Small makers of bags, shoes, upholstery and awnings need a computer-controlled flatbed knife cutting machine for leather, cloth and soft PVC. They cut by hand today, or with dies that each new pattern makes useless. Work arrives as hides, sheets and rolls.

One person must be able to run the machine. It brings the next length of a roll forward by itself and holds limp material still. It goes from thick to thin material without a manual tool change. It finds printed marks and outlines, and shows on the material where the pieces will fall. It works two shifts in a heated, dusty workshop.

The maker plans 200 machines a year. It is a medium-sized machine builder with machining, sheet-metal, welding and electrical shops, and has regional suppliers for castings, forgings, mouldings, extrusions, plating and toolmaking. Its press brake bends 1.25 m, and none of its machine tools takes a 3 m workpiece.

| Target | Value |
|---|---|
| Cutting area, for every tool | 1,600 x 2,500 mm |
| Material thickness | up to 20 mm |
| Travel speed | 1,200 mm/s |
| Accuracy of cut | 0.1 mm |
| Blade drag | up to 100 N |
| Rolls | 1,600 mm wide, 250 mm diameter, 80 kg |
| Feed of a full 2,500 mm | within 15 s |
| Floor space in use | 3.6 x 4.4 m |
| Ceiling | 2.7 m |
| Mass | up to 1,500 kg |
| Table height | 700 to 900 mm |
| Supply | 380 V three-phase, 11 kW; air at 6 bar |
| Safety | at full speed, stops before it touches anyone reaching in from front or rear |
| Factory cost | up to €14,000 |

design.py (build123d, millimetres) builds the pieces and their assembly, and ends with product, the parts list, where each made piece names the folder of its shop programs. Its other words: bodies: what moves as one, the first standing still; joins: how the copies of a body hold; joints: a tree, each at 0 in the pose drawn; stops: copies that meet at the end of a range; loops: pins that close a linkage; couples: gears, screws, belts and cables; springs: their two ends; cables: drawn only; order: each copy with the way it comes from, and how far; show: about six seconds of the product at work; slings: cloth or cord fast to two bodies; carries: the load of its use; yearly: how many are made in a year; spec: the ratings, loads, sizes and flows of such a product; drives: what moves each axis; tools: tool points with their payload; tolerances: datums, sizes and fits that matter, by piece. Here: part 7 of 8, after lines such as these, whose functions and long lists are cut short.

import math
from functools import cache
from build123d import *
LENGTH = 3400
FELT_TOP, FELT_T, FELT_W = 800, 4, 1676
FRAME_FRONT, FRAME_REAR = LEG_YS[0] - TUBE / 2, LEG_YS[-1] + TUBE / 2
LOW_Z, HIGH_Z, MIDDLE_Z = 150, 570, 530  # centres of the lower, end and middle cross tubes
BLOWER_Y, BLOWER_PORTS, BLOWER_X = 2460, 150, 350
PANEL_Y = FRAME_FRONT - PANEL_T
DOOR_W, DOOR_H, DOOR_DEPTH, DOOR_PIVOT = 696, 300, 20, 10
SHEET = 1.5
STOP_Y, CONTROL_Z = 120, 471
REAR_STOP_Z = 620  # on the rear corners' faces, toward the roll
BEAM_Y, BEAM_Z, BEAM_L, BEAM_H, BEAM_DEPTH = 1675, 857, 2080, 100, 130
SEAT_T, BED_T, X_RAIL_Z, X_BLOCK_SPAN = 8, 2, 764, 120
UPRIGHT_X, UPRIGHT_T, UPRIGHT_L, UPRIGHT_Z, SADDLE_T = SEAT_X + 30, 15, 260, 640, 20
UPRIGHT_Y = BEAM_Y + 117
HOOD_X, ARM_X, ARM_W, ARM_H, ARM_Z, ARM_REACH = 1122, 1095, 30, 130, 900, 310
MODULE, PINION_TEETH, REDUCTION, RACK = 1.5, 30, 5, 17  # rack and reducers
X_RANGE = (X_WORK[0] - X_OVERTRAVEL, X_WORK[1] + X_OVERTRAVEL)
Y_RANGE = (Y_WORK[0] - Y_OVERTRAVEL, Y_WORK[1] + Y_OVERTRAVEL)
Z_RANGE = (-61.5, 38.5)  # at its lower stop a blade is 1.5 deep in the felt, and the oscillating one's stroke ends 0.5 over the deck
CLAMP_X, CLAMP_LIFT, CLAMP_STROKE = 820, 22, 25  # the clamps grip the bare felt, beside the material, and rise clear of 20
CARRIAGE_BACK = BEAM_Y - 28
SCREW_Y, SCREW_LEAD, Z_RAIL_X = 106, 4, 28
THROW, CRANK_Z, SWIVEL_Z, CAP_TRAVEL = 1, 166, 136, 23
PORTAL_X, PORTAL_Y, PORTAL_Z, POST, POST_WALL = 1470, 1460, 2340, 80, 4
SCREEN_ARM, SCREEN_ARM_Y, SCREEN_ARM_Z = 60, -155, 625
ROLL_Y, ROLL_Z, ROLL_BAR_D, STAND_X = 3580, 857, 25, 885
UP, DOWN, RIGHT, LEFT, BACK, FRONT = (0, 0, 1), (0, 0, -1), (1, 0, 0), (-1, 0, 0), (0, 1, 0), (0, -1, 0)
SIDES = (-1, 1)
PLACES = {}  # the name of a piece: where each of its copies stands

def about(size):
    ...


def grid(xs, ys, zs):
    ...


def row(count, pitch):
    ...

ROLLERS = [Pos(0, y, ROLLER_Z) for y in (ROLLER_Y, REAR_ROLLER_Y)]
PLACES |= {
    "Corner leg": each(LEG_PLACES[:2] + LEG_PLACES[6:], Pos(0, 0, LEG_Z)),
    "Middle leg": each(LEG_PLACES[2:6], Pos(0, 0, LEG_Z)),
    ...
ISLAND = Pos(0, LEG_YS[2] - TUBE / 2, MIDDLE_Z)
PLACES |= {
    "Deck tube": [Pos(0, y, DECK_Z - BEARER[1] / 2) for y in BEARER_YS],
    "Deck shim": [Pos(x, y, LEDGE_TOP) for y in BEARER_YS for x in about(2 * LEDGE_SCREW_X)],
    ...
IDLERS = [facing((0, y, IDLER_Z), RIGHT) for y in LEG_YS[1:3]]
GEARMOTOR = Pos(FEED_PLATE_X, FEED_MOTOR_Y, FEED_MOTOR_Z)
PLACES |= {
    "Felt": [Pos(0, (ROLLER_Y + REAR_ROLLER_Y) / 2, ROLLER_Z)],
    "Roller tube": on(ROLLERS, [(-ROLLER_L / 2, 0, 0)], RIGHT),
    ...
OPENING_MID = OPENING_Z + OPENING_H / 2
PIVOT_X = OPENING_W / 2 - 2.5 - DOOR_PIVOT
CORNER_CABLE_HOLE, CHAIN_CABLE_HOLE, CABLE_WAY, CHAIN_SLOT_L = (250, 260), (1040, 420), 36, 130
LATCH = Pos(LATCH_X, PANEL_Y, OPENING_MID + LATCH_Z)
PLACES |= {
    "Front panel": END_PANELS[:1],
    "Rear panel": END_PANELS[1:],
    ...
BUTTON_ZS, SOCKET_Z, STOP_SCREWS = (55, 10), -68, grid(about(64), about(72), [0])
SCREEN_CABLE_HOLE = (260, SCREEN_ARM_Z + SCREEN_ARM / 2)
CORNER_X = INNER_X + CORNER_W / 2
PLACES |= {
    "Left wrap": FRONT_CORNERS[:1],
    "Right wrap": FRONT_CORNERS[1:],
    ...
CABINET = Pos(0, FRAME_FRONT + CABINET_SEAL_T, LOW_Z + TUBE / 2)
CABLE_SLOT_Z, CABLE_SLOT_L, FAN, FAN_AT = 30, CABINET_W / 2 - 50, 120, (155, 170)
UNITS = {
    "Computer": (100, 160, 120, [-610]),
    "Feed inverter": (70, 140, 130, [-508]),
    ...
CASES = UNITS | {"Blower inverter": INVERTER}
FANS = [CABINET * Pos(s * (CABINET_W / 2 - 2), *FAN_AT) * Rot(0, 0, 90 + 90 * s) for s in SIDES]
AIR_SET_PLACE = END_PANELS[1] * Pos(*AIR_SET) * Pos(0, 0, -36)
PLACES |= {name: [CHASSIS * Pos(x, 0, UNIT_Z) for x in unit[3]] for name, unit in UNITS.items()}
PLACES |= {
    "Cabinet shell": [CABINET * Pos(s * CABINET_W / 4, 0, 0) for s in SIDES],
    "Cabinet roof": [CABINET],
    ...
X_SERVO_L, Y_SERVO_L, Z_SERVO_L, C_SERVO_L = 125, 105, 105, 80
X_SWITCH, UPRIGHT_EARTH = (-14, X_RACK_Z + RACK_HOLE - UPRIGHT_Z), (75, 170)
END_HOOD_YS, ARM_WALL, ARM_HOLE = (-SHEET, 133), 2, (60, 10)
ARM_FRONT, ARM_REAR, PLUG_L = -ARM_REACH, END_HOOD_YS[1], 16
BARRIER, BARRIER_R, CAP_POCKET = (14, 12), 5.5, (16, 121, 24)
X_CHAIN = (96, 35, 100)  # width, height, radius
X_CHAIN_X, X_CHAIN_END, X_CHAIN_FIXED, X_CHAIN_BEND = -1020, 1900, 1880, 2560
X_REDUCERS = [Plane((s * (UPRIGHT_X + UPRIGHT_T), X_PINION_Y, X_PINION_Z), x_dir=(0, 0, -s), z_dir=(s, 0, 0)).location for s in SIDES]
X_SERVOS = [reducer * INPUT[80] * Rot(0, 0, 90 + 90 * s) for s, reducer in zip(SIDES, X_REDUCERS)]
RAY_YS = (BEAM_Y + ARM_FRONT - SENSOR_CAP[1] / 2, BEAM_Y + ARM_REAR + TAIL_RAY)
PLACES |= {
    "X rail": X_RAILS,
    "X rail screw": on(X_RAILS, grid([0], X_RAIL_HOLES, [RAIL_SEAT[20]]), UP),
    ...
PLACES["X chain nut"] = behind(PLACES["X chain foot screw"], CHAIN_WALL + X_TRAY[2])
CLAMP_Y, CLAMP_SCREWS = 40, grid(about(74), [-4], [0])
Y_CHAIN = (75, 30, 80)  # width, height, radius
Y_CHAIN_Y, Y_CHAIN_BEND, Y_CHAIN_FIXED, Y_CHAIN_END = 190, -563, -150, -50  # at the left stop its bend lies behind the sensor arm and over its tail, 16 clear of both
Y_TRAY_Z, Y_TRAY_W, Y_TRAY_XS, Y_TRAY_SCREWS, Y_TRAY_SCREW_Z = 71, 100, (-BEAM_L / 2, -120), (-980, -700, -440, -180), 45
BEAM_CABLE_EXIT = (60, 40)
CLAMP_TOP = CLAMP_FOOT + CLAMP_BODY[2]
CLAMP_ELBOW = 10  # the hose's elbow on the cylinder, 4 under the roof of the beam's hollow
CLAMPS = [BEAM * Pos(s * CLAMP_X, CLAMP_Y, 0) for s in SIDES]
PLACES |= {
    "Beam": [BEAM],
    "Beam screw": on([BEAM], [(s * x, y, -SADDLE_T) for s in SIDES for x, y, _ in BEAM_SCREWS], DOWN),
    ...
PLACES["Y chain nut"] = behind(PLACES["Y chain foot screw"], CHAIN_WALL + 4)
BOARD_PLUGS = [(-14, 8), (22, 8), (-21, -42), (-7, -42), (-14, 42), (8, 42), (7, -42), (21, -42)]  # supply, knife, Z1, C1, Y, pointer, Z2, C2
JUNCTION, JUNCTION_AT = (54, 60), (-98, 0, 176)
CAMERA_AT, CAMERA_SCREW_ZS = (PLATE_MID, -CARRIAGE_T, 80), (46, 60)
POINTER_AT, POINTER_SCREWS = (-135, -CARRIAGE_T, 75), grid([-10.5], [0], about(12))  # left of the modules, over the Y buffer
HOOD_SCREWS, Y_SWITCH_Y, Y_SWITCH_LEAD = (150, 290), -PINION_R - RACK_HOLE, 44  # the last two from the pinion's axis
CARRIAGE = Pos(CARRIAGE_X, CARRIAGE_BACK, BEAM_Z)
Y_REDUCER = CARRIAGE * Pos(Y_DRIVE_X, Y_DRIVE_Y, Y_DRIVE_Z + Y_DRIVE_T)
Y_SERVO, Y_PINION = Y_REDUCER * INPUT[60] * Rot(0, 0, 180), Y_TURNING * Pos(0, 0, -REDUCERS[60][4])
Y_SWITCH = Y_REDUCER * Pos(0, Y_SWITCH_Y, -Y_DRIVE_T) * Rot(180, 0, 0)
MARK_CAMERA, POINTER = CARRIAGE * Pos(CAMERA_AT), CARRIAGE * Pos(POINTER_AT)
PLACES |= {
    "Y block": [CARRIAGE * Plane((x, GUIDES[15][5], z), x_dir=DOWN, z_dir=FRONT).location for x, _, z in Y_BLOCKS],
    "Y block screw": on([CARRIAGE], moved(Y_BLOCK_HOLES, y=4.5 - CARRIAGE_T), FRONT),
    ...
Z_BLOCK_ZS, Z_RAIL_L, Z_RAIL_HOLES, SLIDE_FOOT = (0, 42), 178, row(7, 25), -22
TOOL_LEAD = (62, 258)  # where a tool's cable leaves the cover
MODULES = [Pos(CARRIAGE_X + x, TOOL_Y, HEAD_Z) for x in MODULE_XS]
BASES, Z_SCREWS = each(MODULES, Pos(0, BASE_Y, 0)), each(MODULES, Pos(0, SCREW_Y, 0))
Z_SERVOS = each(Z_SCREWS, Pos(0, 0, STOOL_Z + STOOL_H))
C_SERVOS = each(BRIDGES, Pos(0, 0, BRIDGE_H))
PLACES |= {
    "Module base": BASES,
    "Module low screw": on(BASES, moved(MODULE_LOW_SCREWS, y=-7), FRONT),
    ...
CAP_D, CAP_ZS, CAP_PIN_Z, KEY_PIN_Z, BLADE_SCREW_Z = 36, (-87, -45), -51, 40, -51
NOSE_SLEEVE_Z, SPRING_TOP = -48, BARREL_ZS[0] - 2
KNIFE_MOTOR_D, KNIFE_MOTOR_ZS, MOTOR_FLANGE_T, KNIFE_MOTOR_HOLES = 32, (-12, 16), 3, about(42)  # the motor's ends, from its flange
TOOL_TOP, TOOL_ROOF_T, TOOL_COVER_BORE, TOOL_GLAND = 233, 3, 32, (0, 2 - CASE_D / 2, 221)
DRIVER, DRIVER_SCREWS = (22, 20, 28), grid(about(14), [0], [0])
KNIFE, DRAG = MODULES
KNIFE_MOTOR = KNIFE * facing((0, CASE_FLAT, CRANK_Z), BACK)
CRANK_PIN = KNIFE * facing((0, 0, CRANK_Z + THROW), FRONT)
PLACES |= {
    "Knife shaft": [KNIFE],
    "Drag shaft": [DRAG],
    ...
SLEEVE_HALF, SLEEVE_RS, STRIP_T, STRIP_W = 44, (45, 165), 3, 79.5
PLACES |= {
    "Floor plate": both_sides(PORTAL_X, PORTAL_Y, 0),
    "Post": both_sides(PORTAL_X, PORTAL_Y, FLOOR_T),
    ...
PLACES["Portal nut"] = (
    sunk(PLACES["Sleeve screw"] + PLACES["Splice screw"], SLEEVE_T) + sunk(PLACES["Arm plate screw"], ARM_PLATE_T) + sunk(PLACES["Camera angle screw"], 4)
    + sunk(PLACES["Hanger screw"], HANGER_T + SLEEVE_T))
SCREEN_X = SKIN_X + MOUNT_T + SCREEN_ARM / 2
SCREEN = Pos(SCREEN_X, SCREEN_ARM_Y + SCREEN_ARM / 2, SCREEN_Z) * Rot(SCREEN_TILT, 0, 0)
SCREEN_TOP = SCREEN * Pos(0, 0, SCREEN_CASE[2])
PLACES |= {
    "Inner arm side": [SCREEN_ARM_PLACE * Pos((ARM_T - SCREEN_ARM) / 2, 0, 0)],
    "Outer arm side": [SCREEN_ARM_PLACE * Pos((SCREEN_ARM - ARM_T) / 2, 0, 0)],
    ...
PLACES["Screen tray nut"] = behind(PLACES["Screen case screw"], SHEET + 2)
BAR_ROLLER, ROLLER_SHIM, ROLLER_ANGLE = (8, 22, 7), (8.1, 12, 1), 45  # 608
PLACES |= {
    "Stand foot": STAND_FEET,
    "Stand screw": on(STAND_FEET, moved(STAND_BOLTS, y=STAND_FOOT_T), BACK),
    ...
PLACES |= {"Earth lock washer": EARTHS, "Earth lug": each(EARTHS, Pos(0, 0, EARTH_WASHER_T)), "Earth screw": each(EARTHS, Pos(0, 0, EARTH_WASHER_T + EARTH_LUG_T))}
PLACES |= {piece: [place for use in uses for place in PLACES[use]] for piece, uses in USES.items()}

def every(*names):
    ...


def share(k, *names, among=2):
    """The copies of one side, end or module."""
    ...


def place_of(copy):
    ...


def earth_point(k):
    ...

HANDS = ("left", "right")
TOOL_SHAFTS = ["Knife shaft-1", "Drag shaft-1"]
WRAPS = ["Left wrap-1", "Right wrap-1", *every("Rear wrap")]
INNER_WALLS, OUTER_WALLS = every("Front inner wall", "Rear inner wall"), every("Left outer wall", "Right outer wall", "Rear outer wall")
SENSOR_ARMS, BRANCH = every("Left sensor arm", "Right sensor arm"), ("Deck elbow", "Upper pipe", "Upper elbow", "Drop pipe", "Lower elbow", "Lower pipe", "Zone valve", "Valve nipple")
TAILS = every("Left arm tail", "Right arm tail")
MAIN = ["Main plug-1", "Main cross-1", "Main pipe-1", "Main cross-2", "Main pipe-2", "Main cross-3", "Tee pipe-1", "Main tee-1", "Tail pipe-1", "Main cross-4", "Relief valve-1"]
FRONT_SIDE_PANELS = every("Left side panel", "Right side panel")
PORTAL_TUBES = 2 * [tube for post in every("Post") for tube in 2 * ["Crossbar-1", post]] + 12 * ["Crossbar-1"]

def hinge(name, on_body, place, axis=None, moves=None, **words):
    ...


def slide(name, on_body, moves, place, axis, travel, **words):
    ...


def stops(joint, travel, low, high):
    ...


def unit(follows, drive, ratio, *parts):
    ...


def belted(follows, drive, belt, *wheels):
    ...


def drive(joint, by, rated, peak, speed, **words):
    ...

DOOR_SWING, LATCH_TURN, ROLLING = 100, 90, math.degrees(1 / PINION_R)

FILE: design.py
JOINTS = [
    slide("X", "frame", "gantry", Pos(0, UPRIGHT_Y, X_RAIL_Z), BACK, X_RANGE),
    slide("Y", "gantry", "carriage", CARRIAGE * Pos(0, 0, BEAM_H / 2), RIGHT, Y_RANGE),
    hinge("Y pinion", "carriage", Y_REDUCER), hinge("Y rotor", "carriage", Y_SERVO),
    hinge("conveyor", "frame", ROLLERS[0], RIGHT, "front roller"), hinge("rear roller", "frame", ROLLERS[1], RIGHT), hinge("gearmotor shaft", "frame", GEARMOTOR, RIGHT),
    hinge("roll bar", "frame", Pos(0, ROLL_Y, ROLL_Z), RIGHT, lifts_off=True),
    *[hinge(f"bar roller {k + 1}", "frame", place * Pos(0, 0, BAR_ROLLER[2] / 2), RIGHT) for k, place in enumerate(PLACES["Bar roller outer"])],
    hinge("left door", "frame", Pos(-PIVOT_X, PANEL_Y + DOOR_PIVOT, OPENING_MID), DOWN, range=[0, DOOR_SWING], holds_by="hand"),
    hinge("right door", "frame", Pos(PIVOT_X, PANEL_Y + DOOR_PIVOT, OPENING_MID), UP, range=[0, DOOR_SWING], holds_by="hand", after={"latch": LATCH_TURN}),
    hinge("latch", "right door", LATCH, FRONT, range=[0, LATCH_TURN], holds_by=["Latch handle-1", "Latch body-1"]),
]
STOPS = [*stops("X", X_RANGE, ("X striker-1", "X buffer-1"), ("X striker-2", "X buffer-2")), *stops("Y", Y_RANGE, ("Carriage plate-1", "Y buffer-1"), ("Carriage plate-1", "Y buffer-2"))]
COUPLES = [
    unit("Y pinion", "Y", -ROLLING, "Y pinion-1", "Y rack-1"), unit("Y rotor", "Y pinion", REDUCTION, "Y reducer input-1", "Y reducer output-1"),
    belted("rear roller", "conveyor", "Felt-1", "Roller tube-2", "Roller tube-1"), belted("gearmotor shaft", "conveyor", "Feed belt-1", "Gearmotor pulley-1", "Roller pulley-1"),
    *[{"follows": f"bar roller {k + 1}", "drive": "roll bar", "between": [ring, "Roll bar-1"], "friction": True} for k, ring in enumerate(every("Bar roller outer"))],
]
# Rated and peak at the joint: motor torque x ratio x efficiency (reducer and rack 0.9, ball screw 0.9); cylinders at 6 bar
DRIVES = [
    drive("Y", ["Y servo-1", "Y rotor-1"], 255, 760, 1200),
    drive("knife", ["Knife motor-1", "Knife rotor-1"], 0.053, 0.12, 108000),
    drive("conveyor", ["Gearmotor-1", "Gearmotor shaft-1"], 50, 90, 210),
]
for k, hand in enumerate(HANDS):
    n, module = k + 1, MODULES[k]
    JOINTS += [
        hinge(f"{hand} X pinion", "gantry", X_REDUCERS[k], RIGHT), hinge(f"{hand} X rotor", "gantry", X_SERVOS[k]),
        slide(f"{hand} clamp", "gantry", f"{hand} clamp", CLAMPS[k], UP, (0, CLAMP_LIFT)),
        hinge(f"idler {n}", "frame", IDLERS[k]),
        slide(f"Z{n}", "carriage", f"head {n}", Z_SCREWS[k] * Pos(0, 0, sum(Z_BLOCK_ZS) / 2), UP, Z_RANGE), hinge(f"screw {n}", "carriage", Z_SERVOS[k]),
        hinge(f"C{n}", f"head {n}", module, moves=f"barrel {n}"), hinge(f"C rotor {n}", f"head {n}", C_SERVOS[k]),
    ]
    STOPS += [
        *stops(f"Z{n}", Z_RANGE, (f"Z block-{4 * k + 1}", f"Z stop-{n}"), (f"Z slide-{n}", f"Z housing-{n}")),
        *stops(f"{hand} clamp", (0, CLAMP_LIFT), (f"Clamp pad-{n}", "Felt-1"), (f"Clamp ram-{n}", f"Clamp cylinder-{n}")),
    ]
    COUPLES += [
        unit(f"{hand} X pinion", "X", ROLLING, f"X pinion-{n}", f"X rack-{n}"),
        unit(f"{hand} X rotor", f"{hand} X pinion", REDUCTION, f"X reducer input-{n}", f"X reducer output-{n}"),
        unit(f"screw {n}", f"Z{n}", -360 / SCREW_LEAD, f"Ball screw-{n}", f"Ball nut-{n}"),
        belted(f"C rotor {n}", f"C{n}", f"Steering belt-{n}", f"C pulley-{n}", f"Barrel pulley-{n}"),
    ]
    DRIVES += [
        drive("X", share(k, "X servo", "X rotor"), 480, 1430, 1200),
        drive(f"Z{n}", share(k, "Z servo", "Z rotor"), 450, 1350, 200, brake=True),
        drive(f"C{n}", share(k, "C servo", "C rotor"), 0.95, 2.8, 6000),
        drive(f"{hand} clamp", share(k, "Clamp cylinder", "Clamp ram"), 220, 220, 100),
    ]
SWIVEL = KNIFE * Pos(0, 0, SWIVEL_Z)
JOINTS += [hinge("knife", "head 1", KNIFE_MOTOR, moves="crank"), hinge("rod", "crank", CRANK_PIN), slide("plunger", "barrel 1", "plunger", SWIVEL, UP, (-2 * THROW, 0))]
JOINTS += [slide("cap", "barrel 1", "cap", KNIFE * Pos(0, 0, CAP_PIN_Z), UP, (0, CAP_TRAVEL))]
STOPS += stops("cap", (0, CAP_TRAVEL), ("Cap pin-1", "Knife shaft-1"), ("Cap pin-1", "Knife shaft-1"))
SPRINGS = [{"copy": "Cap spring-1", "from": ["barrel 1", list((KNIFE * Pos(0, 0, SPRING_TOP)).position)], "to": ["cap", list((KNIFE * Pos(0, 0, CAP_ZS[1])).position)]}]


# ---------------------------------------------------------------- order of assembly
def listed(what):
    """A piece's name stands for all its copies, and a copy or @group for itself."""
    return [copy for item in ([what] if isinstance(what, str) else what) for copy in (every(item) if item in PLACES else [item])]


def put(what, way=None, travel=None, **words):
    return [{"put": listed(what), **({"from": list(way), "travel": travel} if way else {}), **words}]


def fit(what, travel=60, axis=UP):
    """Each copy comes in along its own axis, as a screw does; those of one direction go in together."""
    ways = {}
    for copy in listed(what):
        place = place_of(copy)
        ways.setdefault(tuple(round(c, 4) + 0 for c in (place * Pos(axis)).position - place.position), []).append(copy)
    return [step for way, copies in ways.items() for step in put(copies, way, travel)]


def inward(what, travel, sign=1):
    """Those on the left come from the left, the others from the right."""
    sides = [[copy for copy in listed(what) if (place_of(copy).position.X > 0) == (s > 0)] for s in SIDES]
    return [step for s, copies in zip(SIDES, sides) if copies for step in put(copies, (sign * s, 0, 0), travel)]


def group(name, *sequence):
    return [{"group": name, "steps": sum(sequence, [])}]


def sideways(k):
    return (SIDES[k], 0, 0)


def earth_steps(k, travel=20):
    return [step for copy in earth_point(k) for step in fit(copy, travel)]


def frame_steps():
    return sum([
        put(["Corner leg", "Middle leg"]), put("Foot plate", DOWN, 30), put("Side rail", DOWN, 130),
        put(["Low end tube", "Low middle tube"], DOWN, 130), put(["Front cross tube", "Rear cross tube", "Middle cross tube"], UP, 250),
        put("Cabinet bearer", UP, 60), put("Blower bearer", UP, 100), put("Side beam", UP, 100), inward(["Seat bar", "Frame boss"], 40), inward("Deck ledge", 80, -1),
        put("Front cheek", FRONT, 50), put("Rear cheek", BACK, 50), inward("Jack lug", 50), put("Gearmotor plate", BACK, 50),
        fit(["Panel nut", "Stand nut", "Blower nut"], 25), earth_steps(1), earth_steps(2),
    ], []) + [step for k in range(8) for step in group(f"foot {k + 1}", put(f"Levelling foot-{k + 1}"), put(f"Foot nut-{k + 1}", UP, 80)) + put(f"@foot {k + 1}", DOWN, 70)]


def vacuum_steps():
    main = [put(MAIN[0]), *[put(copy, BACK, 60) for copy in MAIN[1:]], put("Filter stub", RIGHT, 60), put("Pipe coupling-1", RIGHT, 40), put("Air filter", RIGHT, 40), put("Pipe coupling-2", RIGHT, 40)]
    steps = put("Pipe saddle", UP, 60) + fit("Saddle clip screw") + group("main", *main) + put("@main", UP, 150) + put("Blower mount", UP, 40)
    steps += put("Blower", path=[[30, 0, 0], [0, 0, 15], [800, 0, 0]]) + fit("Blower screw", 30)
    for k in range(8):
        s, out, inner = SIDES[k % 2], sideways(k % 2), sideways(1 - k % 2)
        first, *rest = [every(name)[k] for name in BRANCH[::-1]]
        steps += group(f"branch {k + 1}", put(first), *[put(copy, way, 40) for copy, way in zip(rest, (out, out, out, UP, UP, inner, inner))])
        steps += put(f"@branch {k + 1}", path=[[30 * s, 0, 0], [0, 0, -18], [1000 * s, 0, 0]])
    return steps + inward("Pipe rest", 100) + put("Exhaust hose", LEFT, 40) + put("Deck nipple", UP, 100) + put("Valve island", FRONT, 80) + fit("Island screw")


def feed_steps():
    steps = put(["Gearmotor", "Gearmotor shaft"], RIGHT, 80) + fit("Gearmotor screw") + put("Gearmotor pulley", LEFT, 50) + fit(share(1, "Feed pulley screw"), 200)
    for k in range(2):
        steps += group(f"idler {k + 1}", put(share(k, "Idler shell", "Idler axle")), inward(share(k, "Idler bracket"), 20)) + put(f"@idler {k + 1}", FRONT, 100)
    return steps + fit("Idler screw", 30)


def conveyor_steps():
    steps = put("Deck shim", UP, 130) + put("Deck tube", UP, 130) + fit("Deck tube screw", 130) + put("Port seal", UP, 30) + put("Deck plate", UP, 30) + put("Deck skin", UP, 20) + fit("Deck screw")
    steps += fit("Flange bolt", 40)
    stubs = every("Drive stub", "Roller stub")
    for k, way in enumerate((FRONT, BACK)):
        steps += group(f"roller {k + 1}", put(share(k, "Roller tube")), fit(share(k, "Roller disc"), 30), fit(stubs[2 * k:2 * k + 2], 40)) + put(f"@roller {k + 1}", way, 200)
    for k in range(2):  # a jack screw's head backs into the side beam's open end
        steps += group(f"jack {k + 1}", put(share(k, "Jack screw")), put(share(k, "Jack nut"), BACK, 70)) + put(f"@jack {k + 1}", path=[[0, -17, 0], [0, 0, 35], [0, 20, 0], [0, 0, 80]])
    return steps + inward(["Flange housing", "Flange insert"], 100) + fit(["Flange nut", "Insert screw"], 30) + put("Felt", in_place="wound")


def cabinet_steps():
    chassis = group("chassis", put("Chassis"), fit("Earth nut", 10), earth_steps(0), put(list(UNITS), FRONT, 20), fit("Chassis unit screw", 200))
    cabinet = group(
        "cabinet", put("Cabinet shell-1"), put("Cabinet shell-2", RIGHT, 20), inward("Cabinet end", 20), put("Cabinet boss", FRONT, 300), put("Cabinet roof", UP, 20), fit("Fan nut", 10),
        fit("Cabinet slot trim", 20), inward("Cabinet fan", 40, -1), fit("Fan screw"), inward("Fan filter", 20), put("Cabinet seal", FRONT, 20))
    cabinet += put("Inverter plate", FRONT, 20) + fit("Inverter plate screw") + put("Blower inverter", FRONT, 20) + fit("Inverter screw", 200)
    return cabinet + put("@cabinet", FRONT, 400) + fit("Cabinet screw", 20) + chassis + put("@chassis", FRONT, 400) + fit("Chassis screw", 300)


def x_axis_steps():
    steps = inward(share(0, "Side panel"), 30)
    for k, panel in enumerate(FRONT_SIDE_PANELS + share(1, "Side panel")):
        steps += group(f"side {k + 1}", put(panel), put(f"Gap strip-{k + 1}", sideways(k % 2), 10)) + put(f"@side {k + 1}", sideways(k % 2), 50)
    steps += fit(["Side panel screw", "Corner grommet", "Chain slot trim"], 20) + put(["Left rail bed", "Right rail bed"], in_place="poured")
    steps += inward(["X rail", "X rack"], 40) + fit("X flag", 20) + fit(["X rail screw", "X rack screw", "X flag screw"]) + put("X block", BACK, 1800)
    for k in range(4):
        steps += group(f"X stop {k + 1}", put(f"X stop-{k + 1}"), fit(f"X buffer-{k + 1}", 20)) + put(f"@X stop {k + 1}", sideways(k // 2), 40)
    steps += fit("X stop screw")
    for k, hand in enumerate(HANDS):
        out, inner = sideways(k), sideways(1 - k)
        steps += group(
            f"{hand} drive", put(share(k, "Upright")), put(share(k, "X reducer", "X reducer output", "X reducer input"), out, 70), fit(share(k, "X reducer washer"), 10),
            fit(share(k, "X reducer screw")), put(share(k, "X pinion"), inner, 50), fit(share(k, "X pinion screw"), 20), fit(share(k, "X switch"), 20), fit(share(k, "X switch screw"), 20),
            put(share(k, "X striker"), inner, 10), fit(share(k, "Striker screw"), 100))
        steps += put(f"@{hand} drive", out, 60)
    steps += fit("X block screw", 100) + put("Pinion guard", DOWN, 100) + fit("Guard screw", 120) + earth_steps(3)
    return steps + fit(["X servo", "X rotor"], 50) + fit(["X servo screw", "X input screw"], 130) + fit("Upright dowel", 20)


def tool_steps(k):
    shaft, mine = TOOL_SHAFTS[k], lambda *names: share(k, *names)
    steps = [put(shaft), put(mine("Plunger bush")[0], DOWN, 40), put(mine("Plunger bush")[1], UP, 30), put(mine("Drive pin"), DOWN, 15)]
    steps += [put(mine("Plunger"), DOWN, 200), put(mine("Key pin"), BACK, 15)]
    if k:
        return group("tool 2", *steps, fit("Draw knob", 20))
    rod = group(
        "rod", put("Connecting rod"), put(["Rod bearing outer", "Rod bearing inner"], FRONT, 10), put(["Swivel socket", "Swivel ball"], DOWN, 12))
    crank = group(
        "crank", put("Eccentric"), *[put(part, BACK, 25) for part in ("Counterweight-1", "Crank spacer-1", "@rod", "Crank spacer-2", "Counterweight-2")])
    case = group("case", put("Crank case"), put(["Crank bearing outer", "Crank bearing inner"], BACK, 50), fit("Oil plug", 15), put("Stay lug", BACK, 20), fit("Stay lug screw"))
    cover = group("tool cover", put("Tool cover"), put("Knife driver", DOWN, 40), fit("Knife driver screw", 20), fit("Tool gland", 15))
    steps += [put("Case plate", UP, 30)]
    for n in (1, 2):
        steps += [put([f"Case bearing outer-{n}", f"Case bearing inner-{n}"], UP, 30)]
    return rod + crank + case + cover + group(
        "tool 1", *steps, put("Circlip", UP, 15), put("@crank", UP, 20), put("@case", UP, 90), fit("Case plate screw", 12), put(["Knife motor", "Knife rotor"], BACK, 50),
        fit("Knife motor screw", 30), fit("Eccentric screw", 50), put("@tool cover", UP, 20), fit("Tool cover screw", 10))


def module_steps(k):
    n, mine = k + 1, lambda *names: share(k, *names)
    rings = lambda name, i: [mine(f"{name} outer")[i], mine(f"{name} inner")[i]]
    head = group(
        f"head {n}", put(mine("Head body")), put(rings("Barrel bearing", 0), UP, 70), put(mine("Outer spacer", "Inner spacer"), UP, 70), put(rings("Barrel bearing", 1), UP, 20),
        put(mine("Retainer"), UP, 10), fit(mine("Retainer screw"), 20), put(mine("Barrel"), DOWN, 110), put(mine("Barrel pulley"), UP, 50), put(mine("Steering belt"), UP, 50),
        fit(mine("Barrel pulley screw"), 20), put(mine("Ring nut"), UP, 25), fit(mine("Ring nut screw"), 15), put(mine("Stay rod"), UP, 15))
    steering = group(
        f"steering {n}", put(mine("Bridge")), put(mine("Shield"), FRONT, 10), fit(mine("Shield screw"), 10), put(mine("C switch"), FRONT, 10), fit(mine("C switch screw"), 20))
    steering += group(f"C motor {n}", put(mine("C servo", "C rotor")), put(mine("C pulley"), DOWN, 25), fit(mine("C pulley screw"), 25))
    slider = group(f"slide {n}", put(mine("Z slide")), put(mine("Ball screw", "Ball nut"), DOWN, 180), fit(mine("Ball nut screw", "Z target screw", "Head dowel")))
    cover = group(f"cover {n}", put(mine("Module cover")), put(mine("Cover roof"), UP, 20), put(mine("Roof plug"), UP, 10), fit(mine("Cover grommet"), 10))
    nose = [fit("Stay set screw", 10), put("Nose sleeve", DOWN, 80), put("Cap spring", DOWN, 80), put("Glide cap", DOWN, 50), fit("Cap pin", 15)]
    return head + steering + slider + cover + tool_steps(k) + group(
        f"module {n}", put(mine("Module base")), put(mine("Z rail"), FRONT, 20), fit(mine("Z rail screw")), put(mine("Z block"), UP, 130), put(mine("Z stop"), FRONT, 20),
        fit(mine("Z stop screw")), put(f"@slide {n}", FRONT, 40), fit(mine("Z block screw")), put(mine("Z housing"), UP, 50), fit(mine("Z housing screw")),
        put(rings("Z bearing", 0), UP, 50), put(rings("Z bearing", 1), UP, 50), put(mine("Z lock nut"), UP, 40), put(mine("Z stool"), UP, 40), fit(mine("Z stool screw")),
        put(mine("Z coupling"), UP, 50), put(mine("Z servo", "Z rotor"), UP, 40), fit(mine("Z servo screw", "Coupling screw"), 110), fit(mine("Z switch"), 20), fit(mine("Z switch screw")),
        put(f"@head {n}", FRONT, 20), fit(mine("Head screw"), 25), put(f"@steering {n}", UP, 40), fit(mine("Bridge screw"), 120),
        put(f"@C motor {n}", UP, 60), fit(mine("C servo screw"), 90),
        put(f"@cover {n}", UP, 230), fit(mine("Module cover screw"), 20), put(f"@tool {n}", UP, 200), fit(mine("Tool set screw"), 20),
        put(mine("Blade clip"), DOWN, 25), put(mine("Blade"), DOWN, 25), fit(mine("Blade screw"), 15), *(nose if k == 0 else []))


def gantry_steps():
    steps = []
    for k in range(2):
        steps += group(f"Y stop {k + 1}", put(share(k, "Y stop")), fit(share(k, "Y buffer"), 20))
        steps += group(
            f"clamp {k + 1}", put(share(k, "Clamp cylinder", "Clamp ram")), put(share(k, "Clamp bracket"), BACK, 40), fit(share(k, "Cylinder screw"), 20),
            put(share(k, "Clamp shoe"), DOWN, 20), fit(share(k, "Shoe screw"), 20), put(share(k, "Clamp pad"), DOWN, 10))
        steps += group(f"saddle {k + 1}", put(every("Left saddle", "Right saddle")[k]), fit(share(k, "Saddle dowel"), 20))
    steps += group(
        "beam", put("Beam"), put("Y rail", FRONT, 30), put("Y rack", UP, 50), fit("Y flag", 30), fit(["Y rail screw", "Y rack screw", "Y flag screw"]),
        put("Y block", RIGHT, 1200), *[put(f"@Y stop {n}", FRONT, 30) + put(f"@clamp {n}", DOWN, 80) + put(f"@saddle {n}", DOWN, 20) for n in (1, 2)],
        fit(["Y stop screw", "Clamp screw", "Beam screw"]))
    steps += put("@beam", UP, 100) + fit("Saddle screw", 150) + put("Y chain tray", BACK, 20) + fit("Y tray screw", 100)
    steps += group(
        "Y drive", put("Y drive plate"), put(["Y reducer", "Y reducer output", "Y reducer input"], UP, 60), fit("Y reducer washer", 10), fit("Y reducer screw"), put("Y pinion", DOWN, 40), fit("Y pinion screw", 20),
        put(["Y servo", "Y rotor"], UP, 40), fit(["Y servo screw", "Y input screw"], 110), fit("Y switch", 20), fit("Y switch screw"))
    steps += put("Carriage plate", FRONT, 30) + fit(["Y block screw", "Module dowel"]) + put("@Y drive", UP, 250) + fit("Y drive screw") + put("Board spacer", BACK, 20) + put("Head board", BACK, 20)
    steps += fit("Board screw") + put("Junction box", BACK, 30) + fit("Junction screw") + put("Chain arm", BACK, 20) + fit("Chain arm screw")
    for k in range(2):
        steps += module_steps(k) + put(f"@module {k + 1}", FRONT, 30)
    steps += fit(["Module low screw", "Module high screw"], 30)
    steps += group("mark camera", put("Mark camera"), put("Mark lens", DOWN, 10), put("Camera bracket", BACK, 10), fit("Mark camera screw")) + put("@mark camera", FRONT, 200)
    steps += fit("Camera bracket screw", 200) + group("pointer", put("Pointer clamp"), put("Pointer", UP, 70), fit("Pointer set screw")) + put("@pointer", FRONT, 200) + fit("Pointer clamp screw", 200)
    return steps + put("Y chain", BACK, 100) + fit(["Y chain foot screw", "Y chain head screw"], 20) + fit("Y chain nut", 15) + put("Carriage hood", UP, 200) + fit("Carriage hood screw", 20)


def cover_steps():
    steps = put("X chain tray", LEFT, 30) + fit("X tray screw", 20)
    steps += put("Chain bracket", DOWN, 20) + fit("Chain bracket screw", 20) + put("X chain", LEFT, 150) + fit(["X chain foot screw", "X chain head screw"], 20) + fit("X chain nut", 15)
    steps += put("Feed belt", LEFT, 30) + put("Drive key", UP, 10) + put("Roller pulley", LEFT, 50) + fit(share(0, "Feed pulley screw"), 25)
    steps += put("Top cover", path=[[0, 0, 15], [0, -3300, 0]]) + fit("Top cover screw", 20)
    steps += inward("Drive hood", 180) + fit("Drive hood screw", 20)
    for k, arm in enumerate(SENSOR_ARMS):
        front, rear = share(k, "Light barrier")
        steps += group(f"sensor cap {k + 1}", put(share(k, "Sensor cap")), put(front, BACK, 50))
        steps += group(
            f"sensor arm {k + 1}", put(arm), put(share(k, "End hood"), sideways(1 - k), 10), put(TAILS[k], BACK, 10), put(share(k, "Arm step"), UP, 50),
            put(rear, BACK, 40), fit(share(k, "Tail plug"), 20), put(f"@sensor cap {k + 1}", FRONT, 30),
            fit(share(k, "Sensor cap screw", "Sensor arm grommet"), 20)) + put(f"@sensor arm {k + 1}", UP, 150)
    steps += fit(["Sensor arm screw", "End hood screw"])
    steps += group(
        "front", put("Front panel"), put("Hinge lug", BACK, 20), put("Mullion", BACK, 20), put(["Door magnet", "Door switch"], FRONT, 30), fit("Mullion screw", 20),
        put(["Left door", "Right door"], FRONT, 30), fit("Pivot screw", 15), put(["Latch body", "Latch handle"], FRONT, 40), fit("Latch screw", 20), put("Latch cam", BACK, 10),
        fit("Latch cam screw", 20))
    steps += group(
        "rear", put("Rear panel"), fit(["Air set nut", "Isolator nut"], 10), fit("Mains gland", 20), fit("Mains gland nut", 20), fit("Hose grommet", 10), put(["Air set", "Isolator"], BACK, 20),
        fit(["Air set screw", "Isolator screw"]), put("Silencer", FRONT, 20), fit("Silencer screw", 20))
    steps += put("@front", FRONT, 200) + put("@rear", BACK, 250) + fit(["Front panel screw", "Rear panel screw"], 20)
    controls = group(
        "controls", put("Control plate"), fit(["Start button", "Selector"], 50), fit("Button nut", 50), put("USB socket", BACK, 20), fit("USB screw", 20))
    for k, wrap in enumerate(WRAPS):
        nuts = fit(share(k, "Stop plate nut", among=4) + every("Control plate nut") * (k == 1), 10)
        extras = [put("@controls", FRONT, 60), fit("Control plate screw", 20)] if k == 1 else []
        way = (FRONT, BACK)[k // 2]
        steps += controls * (k == 1) + group(f"corner {k + 1}", put(wrap), nuts, put(INNER_WALLS[k], sideways(1 - k % 2), 10), put(OUTER_WALLS[k], sideways(k % 2), 30), *extras)
        steps += put(f"@corner {k + 1}", way, 400)
    for k in range(4):
        plate, button, nut = share(k, "Stop plate", "Stop button", "Stop button nut", among=4)
        steps += group(f"stop {k + 1}", put(plate), fit(button, 40), fit(nut, 40)) + put(f"@stop {k + 1}", (UP, BACK)[k // 2], 40)
    return steps + fit(["Corner screw", "Stop plate screw"], 30)


def outfit_steps():
    screen = group("screen", put("Screen case"), fit(["Touchscreen", "Screen glass"], 40), fit("Bezel screw"))
    tilted = tuple(SCREEN.z_axis.direction)
    steps = screen + group("screen tray", put("Screen tray"), fit("Screen tray nut", 10)) + group(
        "screen arm", put("Inner arm side"), put("Outer arm strip", RIGHT, 20), put("Inner arm strip", RIGHT, 70), put("Outer arm side", RIGHT, 20), put("Arm mount", LEFT, 20),
        put("@screen tray", tilted, 20), put("Arm grommet", LEFT, 20), put("@screen", tilted, 60), fit("Screen case screw", 20))
    steps += put("@screen arm", RIGHT, 50) + fit("Arm mount screw", 30)
    shims = every("Bar roller shim")
    steps += group(
        "stand", put("Stand tube"), put("Stand arm", FRONT, 20), put("Stand foot", FRONT, 20), put("Stand post", UP, 20), inward(["Tube plug", "Cradle"], 20), fit("Cradle screw"),
        fit(shims[::2], 10), fit(["Bar roller outer", "Bar roller inner"], 10), fit(shims[1::2], 10), fit("Bar roller screw"))
    steps += put("@stand", BACK, 50) + fit("Stand screw", 160)
    discs = [step for k in range(2) for step in group(f"disc {k + 1}", put(share(k, "Roll disc")), put(share(k, "Disc collar"), sideways(k), 10))]
    steps += discs + group("roll", put("Roll bar"), put("Material roll", RIGHT, 1600), put("@disc 1", LEFT, 330), put("@disc 2", RIGHT, 240), inward("Bar collar", 200), fit("Collar screw", 20))
    return steps + put("@roll", UP, 100)


def portal_steps():
    steps = put("Floor plate", UP, 20) + put("Post", UP, 20) + fit([nut for nut, tube in zip(every("Portal nut"), PORTAL_TUBES) if "Post" in tube], 25) + earth_steps(4)
    steps += group("crossbar", put("Crossbar"), fit([nut for nut, tube in zip(every("Portal nut"), PORTAL_TUBES) if "Crossbar" in tube], 25))
    for k in range(2):
        steps += group(f"sleeve {k + 1}", put(share(k, "Sleeve plate")), put(share(k, "Sleeve back", "Sleeve strip"), FRONT, 20)) + put(f"@sleeve {k + 1}", BACK, 100)
    steps += put("@crossbar", FRONT, 100) + fit("Sleeve screw") + put(["Splice plate", "Hanger splice plate"], FRONT, 20) + fit("Splice screw")
    for k in range(2):
        lamps = [put([f"Lamp-{n}", f"Lamp diffuser-{n}"], DOWN, 20) for n in (2 * k + 1, 2 * k + 2)]
        steps += group(f"lamps {k + 1}", put(share(k, "Lamp arm")), put(share(k, "Lamp arm end")[0], FRONT, 10), put(share(k, "Lamp arm end")[1], BACK, 10), put(share(k, "Arm plate"), UP, 10), *lamps, fit(share(k, "Lamp screw"), 70))
        steps += put(f"@lamps {k + 1}", DOWN, 50)
    steps += fit("Arm plate screw") + put("Camera angle", DOWN, 20) + fit("Camera angle screw") + put("Portal camera", RIGHT, 30) + fit("Tripod screw")
    steps += put("Hanger", FRONT, 20) + fit("Hanger screw") + put("Tilt block", BACK, 30) + fit("Tilt lock screw") + fit("Tilt knob")
    steps += put("Drop rod", DOWN, 80) + fit("Rod knob-1") + put("Cross clamp", DOWN, 60) + fit("Rod knob-2") + fit("Rod pin", 30)
    steps += group("projector", put("Projector plate"), put("Cross rod", LEFT, 20), put(["Projector", "Projector lens"], RIGHT, 20), fit("Projector screw"))
    return steps + put("@projector", RIGHT, 60) + fit(["Rod knob-3", "Cross rod screw"])


# The felt is joined on the machine. The timing belts are closed loops: each slides on over a pulley's open side, and its motor is then drawn tight in its slots.
# The pinions are set into their racks with a spanner on the reducers' screws, before the guards and the hood go on.
ORDER = frame_steps() + feed_steps() + vacuum_steps() + conveyor_steps() + cabinet_steps() + x_axis_steps() + gantry_steps() + cover_steps() + outfit_steps() + portal_steps()


# ---------------------------------------------------------------- cables and hoses
def cable(d, *way, finish="black rubber"):
    """The way is a body's name, then its points, and so on. Each corner is rounded, to a fourth number if it has one."""
    spots, body = [], None
    for item in way:
        body, spots = (item, spots) if isinstance(item, str) else (body, spots + [(body, Vector(item[:3]), item[3] if len(item) > 3 else 3.4 * d + 1)])
    ways = [(b[1] - a[1]).normalized() for a, b in zip(spots, spots[1:])]
    through = [(*spots[0][:2], ways[0])]
    for (body, corner, radius), before, after in zip(spots[1:], ways, ways[1:]):
        lead = radius * math.tan(math.radians(before.get_angle(after)) / 2)
        through += [(body, point, way) for point, way in ((corner - before * lead, before), (corner + after * lead, after))[lead < 0.2:] if (point - through[-1][1]).length > 0.1]
    through.append((*spots[-1][:2], ways[-1]))
    return {"d": d, "finish": finish, "through": [[body, [round(c, 2) for c in point], [round(c, 4) for c in way]] for body, point, way in through]}


def spot(place, x=0, y=0, z=0):
    return tuple((place * Pos(x, y, z)).position)


def shifted(way, *shift):
    return [item if isinstance(item, str) else (*(Vector(item[:3]) + Vector(shift)), *item[3:]) for item in way]


def terminal(name, k=0, upper=False, across=0, up=0):
    """On a unit's terminal strip: power below, signals above."""
    _, h, depth, _ = CASES[name]
    return spot(PLACES[name][k], across, -depth - 8, h * (0.01 if upper else -0.31) + up)


def jumper(a, b, d=4, out=4, finish="black rubber"):
    front = min(a[1], b[1]) - 3.4 * d - out
    return cable(d, "frame", a, (a[0], front, a[2]), (b[0], front, b[2]), b, finish=finish)


def cores(a, b, d, out=4, neutral=False):
    """Single cores, one over the other: the three phases, and the neutral where it runs with them."""
    finishes = ["black rubber"] * 3 + [NEUTRAL] * neutral
    return [jumper(*shifted([a, b], 0, 0, z), d, out, finish) for z, finish in zip(row(len(finishes), 6), finishes)]


SLOT_Z, CORRIDOR_Y, LOOM_Z = CABINET.position.Z + CABLE_SLOT_Z, 512, 418
AIR, EARTH, NEUTRAL = "#2f6fd0 plastic", "#9db52c plastic", "#6fb4e8 plastic"
CORE_6, CORE_2_5 = 5, 3.5  # over the insulation of 6 and 2.5 mm2


def out_of(name, k=0, across=0, to=LOOM_Z, corridor=CORRIDOR_Y):
    """From under a cabinet unit, through the slot in the cabinet's back, and up or down behind it."""
    x, y, z = spot(PLACES[name][k], across, -UNITS[name][2] / 2, -UNITS[name][1] / 2)
    return ["frame", (x, y, z), (x, y, SLOT_Z), (x, corridor, SLOT_Z), (x, corridor, to)]


def chain_loop(centre, radius, run, bodies):
    """Round a cable chain's bend, from its lower run to its upper."""
    x, y, z = Vector(centre) + Vector(run) * radius
    return [bodies[0], (x, y, z - radius, radius), bodies[1], (x, y, z + radius, radius)]


X_CHAIN_Z, Y_CHAIN_Z = PLACES["X chain"][0].position.Z, PLACES["Y chain"][0].position.Z
RISER_X, WINDOW_X, DUCT_Z, HOSE_Z = -1008, -1066, BEAM_Z + BEAM_CABLE_EXIT[1], BEAM_Z + CLAMP_TOP + CLAMP_ELBOW / 2


def x_chain(start, lane):
    """Through the left side panel and the X chain; lane is the cable's place across the chain."""
    x, y, z = X_CHAIN_X + lane, CHAIN_CABLE_HOLE[0] + 1.5 * lane, start[-1][2]
    # From the right of the cabinet the way passes before the blower's inverter
    way = [(start[-1][0], y - 170, z), (300, y - 170, z), (200, y, z)] if start[-1][0] > 300 else [(start[-1][0], y, z)]
    way += [(x, y, z), *chain_loop((x, X_CHAIN_BEND, X_CHAIN_Z), X_CHAIN[2], BACK, ("frame", "gantry")), (x, X_CHAIN_END, X_CHAIN_Z + X_CHAIN[2])]
    return start + way


def up_to_beam(lane, turn=True):
    """Up inside the left drive hood and through the saddle; lane is the cable's place behind the beam's face."""
    y = BEAM_Y + lane
    return [(RISER_X, y + 55, X_CHAIN_Z + X_CHAIN[2]), (RISER_X, y + 55, 760), (WINDOW_X, y, 812)] + [(WINDOW_X, y, DUCT_Z)] * turn


def y_chain(lane, x, across):
    """Along the beam, out of its back at x, and through the Y chain."""
    y, low = BEAM_Y + Y_CHAIN_Y + across, Y_CHAIN_Z - Y_CHAIN[2]
    way = [(x, BEAM_Y + lane, DUCT_Z), (x, y, DUCT_Z), (Y_TRAY_XS[1] + 25, y, low)]
    return up_to_beam(lane) + way + chain_loop((Y_CHAIN_BEND, y, Y_CHAIN_Z), Y_CHAIN[2], LEFT, ("gantry", "carriage"))


def to_corner(start, side, dz):
    """Through a front side panel, into the corner cover."""
    x, (y, z) = side * 770, CORNER_CABLE_HOLE
    return start[:-1] + [(*start[-1][:2], 330 + dz), (x, start[-1][1], 330 + dz), (x, y + 80, z + dz), (x, y, z + dz), (side * 949, y, z + dz)]


def to_portal(start, k):
    """Along the floor, and up the conduit on the left post."""
    x, y, z = *start[-1][:2], 8
    return start[:-1] + [(x, y, z), (-1200 - 30 * k, y + 60 * k, z), (CONDUIT_X - 100, 1000 + 40 * k, z), (CONDUIT_X + 5 * (k % 2), PORTAL_Y - 30 + 4 * k, 260), (CONDUIT_X + 5 * (k % 2), PORTAL_Y - 30 + 4 * k, PORTAL_Z + 62)]


def lug(k, above=4.3):
    return spot(PLACES["Earth lug"][k], 0, 12, above)


def board_plug(k):
    """The mouth of a plug on the head board."""
    return spot(PLACES["Head board"][0], *BOARD_PLUGS[k], 8)


def from_board(k, *way):
    x, y, z = board_plug(k)
    return ["carriage", (x, y, z), (x, y + 26, z), *way]


CONDUIT_X, CHAIN_HEAD_Z = -PORTAL_X - SLEEVE_HALF - 15, Y_CHAIN_Z + Y_CHAIN[2]
BEHIND, BOX = CARRIAGE_BACK + 26, spot(CARRIAGE, *JUNCTION_AT)
X_PLUGS, Y_PLUG = [spot(servo, 49, 0, 0.72 * X_SERVO_L) for servo in X_SERVOS], spot(Y_SERVO, 39, 0, 0.72 * Y_SERVO_L)
X_SWITCH_Y, X_SWITCH_Z = UPRIGHT_Y + X_SWITCH[0], UPRIGHT_Z + X_SWITCH[1]
ARM_WAY = (BEAM_Y + ARM_HOLE[0], ARM_Z + ARM_HOLE[1])

GLANDS = [spot(PLACES["Isolator"][0], x, -45, -89) for x in about(48)]
INLET_AT = spot(PLACES["Mains gland"][0])
DRIVE_ROW = [("Feed inverter", 0), *[("Axis drive", k) for k in range(3)], *[("Head drive", k) for k in range(4)]]

# Supply: 380 V, three phases, neutral and earth, 25 A, in 6 mm2 through the lockable isolator on the rear panel to the C32 main breaker and the 36 A mains filter. The earth
#   goes to its own screw on the chassis, from the terminal block there to the frame and the gantry, and from the frame to the portal; each motor and lamp has an earth core in its cable.
#   The neutral goes with the phases through the main breaker and the filter, past the contactor to the drive breaker, and on to each 220 V drive.
# Power rail, behind the contactor: 380 V in 6 mm2 for the blower's inverter (17 A, set to draw at most 6.5 kW); behind the C16 drive breaker and in 2.5 mm2, 380 V for the feed inverter (1.5 A), and 220 V for
#   three axis drives (5 A, 15 A peak) and four head drives (1 A, 3.5 A peak), spread over the phases. Each servo has one hybrid cable for power, encoder and, on Z, the 24 V brake.
# Service rail, ahead of the contactor and behind the C10 service breaker: 220 V for the first supply, the lamps (0.7 A), the projector (1.3 A) and the camera's adapter.
# 24 V 10 A, first supply: computer, controller, touchscreen, safety relay, two fans, buttons, door and X switches and light barriers.
# 24 V 10 A, second supply, on the power rail: Z brakes, and the head board, whose 6.3 A fuse feeds the knife's driver (4.5 A) and a 5 V rail for the pointer.
# Computer: mark camera by Ethernet, portal camera by an active USB lead, projector by HDMI, touchscreen and USB socket; it sends the paths to the controller by Ethernet.
# Controller: both X switches by their own leads; Y, Z and C switches by the head board and its cable; selector, the safety relay's state, and the bus to all drives. A switch
#   on a flag at either end of X or Y brakes that axis. For a feed, the inverter follows the gantry by the gearmotor's encoder, and the gantry's clamps meter the felt.
# Safety relay: a light barrier, before or behind the gantry, orders the drives' own quick stop and takes their torque off 0.1 s later; the vacuum stays on. From 1200 mm/s
#   that is 20 ms and 27 mm of braking at 2 x 1430 N, or 51 mm, and each ray leads the gantry by 60. One of the four stop buttons or two door switches does the same, then
#   drops the contactor and the valve island's supply, which dumps the air; the Z brakes close. The start button resets the relay.
# Inside the cabinet the power runs in single cores; each other line is a whole cable. They lie in slotted ducts, and end in plugs, which aren't drawn
CABLES = [
    cable(16, "frame", (GLANDS[0][0], FRAME_REAR + 500, 8), (*GLANDS[0][:2], 8), GLANDS[0]),
    cable(16, "frame", GLANDS[1], (*GLANDS[1][:2], 150), (580, FRAME_REAR + 160, 130), (INLET_AT[0], FRAME_REAR + 160, INLET_AT[2]), (INLET_AT[0], FRAME_REAR - 130, INLET_AT[2]),
          (110, 2960, 330), (110, 2800, LOOM_Z), (110, 2000, LOOM_Z), (622, 1500, LOOM_Z), *out_of("Main breaker")[:0:-1]),
    cable(4, "frame", terminal("Main breaker", across=10), (632, 300, 357), lug(0, 125), lug(0), finish=EARTH),
    cable(4, *out_of("Earth terminal", across=4), (*lug(2)[:2], LOOM_Z), lug(2), finish=EARTH),
    cable(4, *x_chain(out_of("Earth terminal", across=-4), 9), (X_CHAIN_X + 9, lug(3)[1], X_CHAIN_Z + X_CHAIN[2]), (X_CHAIN_X + 9, *lug(3)[1:]), lug(3), finish=EARTH),
    cable(4, "frame", lug(1), lug(1, 450), (-800, lug(1)[1], 250), (-800, lug(1)[1], 8), (-1200, 1200, 8), lug(4, 70), lug(4), finish=EARTH),
    *cores(terminal("Main breaker"), terminal("Mains filter"), CORE_6, neutral=True), *cores(terminal("Mains filter", upper=True), terminal("Contactor", upper=True), CORE_6),
    *cores(terminal("Contactor", across=-10), terminal("Drive breaker", across=10), CORE_6, 60),
    jumper(terminal("Mains filter", upper=True, across=12), terminal("Drive breaker", across=3), CORE_6, 85, NEUTRAL),
    *[core for a, b in zip(DRIVE_ROW, DRIVE_ROW[1:] + [("Drive breaker", 0)]) for core in cores(terminal(*a, across=4), terminal(*b, across=-4), CORE_2_5, neutral=a[0] != "Feed inverter")],
    jumper(terminal("Mains filter", across=-12), terminal("Service breaker", across=-6), 8, 65), jumper(terminal("Service breaker", across=4), terminal("Power supply", across=-4), 6),
    jumper(terminal("Power supply", 1), terminal("Drive breaker", upper=True), 6, 45),
    # The second supply's 24 V: to the terminals of the head board's cable, and to the brake inputs of the last two head drives, which are Z1's and Z2's
    jumper(terminal("Power supply", 1, True, -8), terminal("Controller", across=-50, up=-10), 6, 20), jumper(terminal("Power supply", 1, True, 8, 12), terminal("Head drive", 3, True, 9, 14)),
    jumper(terminal("Head drive", 3, True, -9, 14), terminal("Head drive", 2, True, 9, 14)),

    # The bus, and over it the safety relay's line for quick stop and torque off
    *[jumper(terminal(*a, True, 4, up), terminal(*b, True, -4, up), 3, out) for source, up, out in (("Controller", -6, 4), ("Safety relay", 6, 12)) for a, b in zip(DRIVE_ROW, DRIVE_ROW[1:] + [(source, 0)])],
    *[jumper(terminal(*a, True, 4, -6), terminal(*b, True, -8, -6), 3, out) for a, b, out in (
        (("Power supply", 0), ("Safety relay", 0), 4), (("Safety relay", 0), ("Contactor", 0), 4), (("Controller", 0), ("Power supply", 0), 4), (("Computer", 0), ("Power supply", 0), 55))],
    jumper(terminal("Controller", across=30), terminal("Safety relay", across=-10), 3, 30), jumper(terminal("Computer"), terminal("Controller", across=-30), 5, 45),
    *[cable(3, "frame", start, (start[0], 225, start[2]), (s * 640, 225, 400), (s * 670, 245, 400), spot(fan, 25, s * 52, 30))
      for s, fan in zip(SIDES, FANS) for start in [terminal("Power supply", 0, True, 12 * s)]],
    # Blower, conveyor and air
    *[cable(d, *out_of(source, across=across), (spot(PLACES[source][0], across)[0], 680, LOOM_Z), (end[0], end[1] - 90, end[2]), end) for d, source, across, end in (
        (13, "Contactor", 0, terminal("Blower inverter", across=20)), (4, "Controller", -70, terminal("Blower inverter", upper=True)))],
    *[cable(12, "frame", start, (start[0], start[1] - 70, start[2]), (260, start[1] - 70, start[2] + 60), (260, 1100, 460), (260, 2260, 460), (330, BLOWER_Y, 560), (BLOWER_X + 150, BLOWER_Y, 560))
      for start in [terminal("Blower inverter", across=-20)]],
    cable(8, *out_of("Feed inverter", to=365, corridor=490), spot(GEARMOTOR, 46, 190, -135), spot(GEARMOTOR, 46, 135, -135)),
    cable(5, *out_of("Feed inverter", across=-15, to=290, corridor=478), spot(GEARMOTOR, 120, 178, -206), spot(GEARMOTOR, 46, 178, -255), spot(GEARMOTOR, 46, 125, -255)),
    cable(4, *out_of("Safety relay", across=-12), (400, 700, 470), (290, 900, 470), (290, 1500, 470), (150, 2030, MIDDLE_Z - 15), spot(ISLAND, 150, -15, -15), spot(ISLAND, 100, -15, -15)),
    cable(7, *out_of("Controller", across=-60), (70, 1700, LOOM_Z), (170, 2000, MIDDLE_Z), spot(ISLAND, 170, -15), spot(ISLAND, 100, -15)),
    cable(8, "frame", spot(AIR_SET_PLACE, 50, -26), spot(AIR_SET_PLACE, 115, -26), spot(AIR_SET_PLACE, 125, -95, 10), spot(AIR_SET_PLACE, 75, -105, 50), spot(AIR_SET_PLACE, 75, -40, 36), spot(AIR_SET_PLACE, 75, 200, 36), (330, 2900, 520), (100, 2800, 520), (-170, 2400, 440), (-170, 2105, 440),
          spot(ISLAND, -170, -15), spot(ISLAND, -100, -15), finish=AIR),
    *[cable(4, "frame", spot(ISLAND, x, -46, -20), spot(ISLAND, x, -46, -60 - 6 * (k // 2)), spot(valve, z=170), spot(valve, z=122), finish=AIR)
      for k, valve in enumerate(PLACES["Zone valve"]) for x in [SIDES[k % 2] * (24 + 16 * (k // 2))]],
    # Controls
    *[cable(3, "frame", spot(switch, 0, -9, 20), spot(switch, 0, -9, 34), spot(switch, 27 * s, -9, 34), spot(switch, 27 * s, 50 + 4 * s, 34), (end[0], PANEL_Y + DOOR_DEPTH + 50 + 4 * s, spot(switch, z=34)[2]),
            (end[0], PANEL_Y + DOOR_DEPTH + 50 + 4 * s, end[2]), end) for s, switch in zip(SIDES, PLACES["Door switch"]) for end in [terminal("Safety relay", across=3 * s)]],
    *[cable(4, *to_corner(out_of("Safety relay", across=4 * s, corridor=484 + 3 * s), s, 10), (s * 949, 128, 290), (s * 912, 127, 560), (s * 912, 127, FELT_TOP + SHEET - 30)) for s in SIDES],
    *[cable(4, *out_of("Safety relay", across=14 + 2.5 * s), (420, 720, 480), (290, 920, 480), (s * 90, 1500, 440), (s * 90, 2780, 440), (s * 90, 2930, 320), (s * 810, 3070, 250), (s * 810, 3070, 60), (s * 810, 3228, 60),
            (s * CORNER_X, 3228, 60), (s * CORNER_X, 3228, 500), (s * CORNER_X, 3320, REAR_STOP_Z), (s * CORNER_X, LENGTH + SHEET - 30, REAR_STOP_Z)) for s in SIDES],
    *[cable(4, *to_corner(out_of(source, across=across, corridor=494 + 5 * k), 1, 4 - 6 * k), (949, 115 - 8 * k, 276 - 6 * k), (CORNER_X, 75 + 10 * k, CONTROL_Z + z - 60), (CORNER_X, 75 + 10 * k, CONTROL_Z + z),
            (CORNER_X, end, CONTROL_Z + z)) for k, (source, across, z, end) in enumerate((
                ("Computer", 30, SOCKET_Z, 32), ("Controller", 70, BUTTON_ZS[1], 40.5), ("Safety relay", 8, BUTTON_ZS[0], 40.5)))],
    cable(5, *to_corner(out_of("Computer", across=40, corridor=510), 1, 0)[:-2], (770, 258, 258), (947, 258, 258), (947, *SCREEN_CABLE_HOLE), (SCREEN_X, *SCREEN_CABLE_HOLE),
          (SCREEN_X, SCREEN_ARM_Y + SCREEN_ARM / 2, SCREEN_CABLE_HOLE[1]), spot(SCREEN, 0, 0, -20), spot(SCREEN_TOP, 0, 0, -30)),
    # Gantry
    cable(10, *x_chain(out_of("Axis drive", 0), -33)[:-1], (X_CHAIN_X - 33, X_CHAIN_END - 25, X_CHAIN_Z + X_CHAIN[2]), (-1112, 1800, X_CHAIN_Z + X_CHAIN[2]), (-1112, 1800, 812), (*X_PLUGS[0][:2], 812), X_PLUGS[0]),
    cable(10, *x_chain(out_of("Axis drive", 1), -22), *up_to_beam(57), (-WINDOW_X, BEAM_Y + 57, DUCT_Z), (-WINDOW_X, BEAM_Y + 57, 805), (*X_PLUGS[1][:2], 805), X_PLUGS[1]),
    cable(3, *x_chain(out_of("Controller", across=-20), 36), (RISER_X + 6, X_SWITCH_Y + 52, X_CHAIN_Z + X_CHAIN[2]), (RISER_X + 6, X_SWITCH_Y + 40, X_SWITCH_Z), (4 - UPRIGHT_X, X_SWITCH_Y + 40, X_SWITCH_Z),
          (4 - UPRIGHT_X, X_SWITCH_Y + 12, X_SWITCH_Z)),
    cable(3, *x_chain(out_of("Controller", across=-30), 32.5), *up_to_beam(105), (-WINDOW_X, BEAM_Y + 105, DUCT_Z), (-WINDOW_X, BEAM_Y + 105, 812), (-RISER_X, X_SWITCH_Y + 40, 790), (-RISER_X, X_SWITCH_Y + 40, X_SWITCH_Z),
          (UPRIGHT_X - 4, X_SWITCH_Y + 40, X_SWITCH_Z), (UPRIGHT_X - 4, X_SWITCH_Y + 12, X_SWITCH_Z)),
    *[cable(3, *shifted(x_chain(out_of("Safety relay", across=3 * s), 34 + 2 * s), 0, 0, 5), *way, (s * (ARM_X + ARM_W / 2), *ARM_WAY), (s * (ARM_X + ARM_W / 2 + 3), BEAM_Y + ARM_FRONT + 40, ARM_Z),
            (s * (ARM_X + ARM_W / 2), RAY_YS[0] + BARRIER[1] / 2, ARM_Z))
      for s, way in zip(SIDES, (up_to_beam(30, False) + [(WINDOW_X - 12, BEAM_Y + 30, 870), (WINDOW_X - 12, *ARM_WAY)], up_to_beam(101.5) + [(1000, BEAM_Y + 101.5, DUCT_Z), (1060, *ARM_WAY)]))],
    *[cable(3, "gantry", *[(s * (ARM_X + 11.5), y, ARM_Z - 20) for y in (RAY_YS[0] + BARRIER[1] / 2, RAY_YS[1] - BARRIER[1] / 2)]) for s in SIDES],
    *[cable(4, "frame", spot(ISLAND, 8 * s, -46, -20), spot(ISLAND, 8 * s, -46, LOOM_Z - MIDDLE_Z - 5), *x_chain([(8 * s, 1500, LOOM_Z - 5)], 34 + 2 * s), *up_to_beam(lane), (turn, BEAM_Y + lane, DUCT_Z),
            *[(s * CLAMP_X - x, BEAM_Y + CLAMP_Y, HOSE_Z) for x in (40, CLAMP_ELBOW / 2)], finish=AIR)
      for s, lane, turn in ((-1, 25.5, -930), (1, 109, 690))],
    # Carriage
    cable(9, *x_chain(out_of("Axis drive", 2), -11.5), *y_chain(81, 100, -3), (-4, BEAM_Y + Y_CHAIN_Y - 3, CHAIN_HEAD_Z), (-4, *Y_PLUG[1:]), Y_PLUG),
    *[cable(6, *shifted(x_chain(out_of("Head drive", k), 2) + y_chain(69, 140, 14) + [(18, BEAM_Y + Y_CHAIN_Y + 14, CHAIN_HEAD_Z), (BOX[0], 1770, BOX[2]), (BOX[0], BEHIND, BOX[2])], 3.2 * a, 3.2 * b, 3.2 * a * b))
      for k, (a, b, _) in enumerate(grid(SIDES, SIDES, [0]))],
    cable(8, *x_chain(out_of("Controller", across=-50), 15), *y_chain(90, 65, -14), (-16, BEAM_Y + Y_CHAIN_Y - 14, CHAIN_HEAD_Z), (-16, BEHIND + 12, 1090), (115, BEHIND + 14, 1080), (board_plug(0)[0], BEHIND + 40, board_plug(0)[2]), board_plug(0)),
    cable(5, *x_chain(out_of("Computer", across=20), 23), *y_chain(97, 54, -23), (-28, BEAM_Y + Y_CHAIN_Y - 23, CHAIN_HEAD_Z), (-34, 1740, BEAM_Z + 160), spot(CARRIAGE, CAMERA_AT[0], 30, 160),
          spot(MARK_CAMERA, 0, -24.5, 80), spot(MARK_CAMERA, 0, -24.5, 38)),
    cable(3, *from_board(4, spot(Y_SWITCH, Y_SWITCH_LEAD, 0, -31), spot(Y_SWITCH, Y_SWITCH_LEAD, 0, 4), spot(Y_SWITCH, 12, 0, 4))),
    cable(3, *from_board(5, spot(CARRIAGE, 0, 36, POINTER_AT[2] + 120), spot(CARRIAGE, POINTER_AT[0], 36, POINTER_AT[2] + 120), spot(POINTER, 0, -28, 120), spot(POINTER, 0, -28, 76))),
    cable(6, *from_board(1, spot(DRAG, 24, 190, 200), spot(DRAG, 24, 138, 200), spot(DRAG, 32, 110, 200), spot(DRAG, 32, TOOL_LEAD[0], 215), spot(DRAG, 10, *TOOL_LEAD), spot(DRAG, -66, *TOOL_LEAD),
                         spot(DRAG, -62, 10, 150), "head 1", spot(KNIFE, 52, -40, 52), spot(KNIFE, 2, -68, 72), spot(KNIFE, 0, -70, TOOL_GLAND[2]), spot(KNIFE, 0, -DRIVER[1] / 2, TOOL_GLAND[2]))),
    cable(4, "head 1", spot(KNIFE, 0, 7, TOOL_TOP - TOOL_ROOF_T - DRIVER[2]), spot(KNIFE, 0, 13, CRANK_Z + KNIFE_MOTOR_D / 2)),
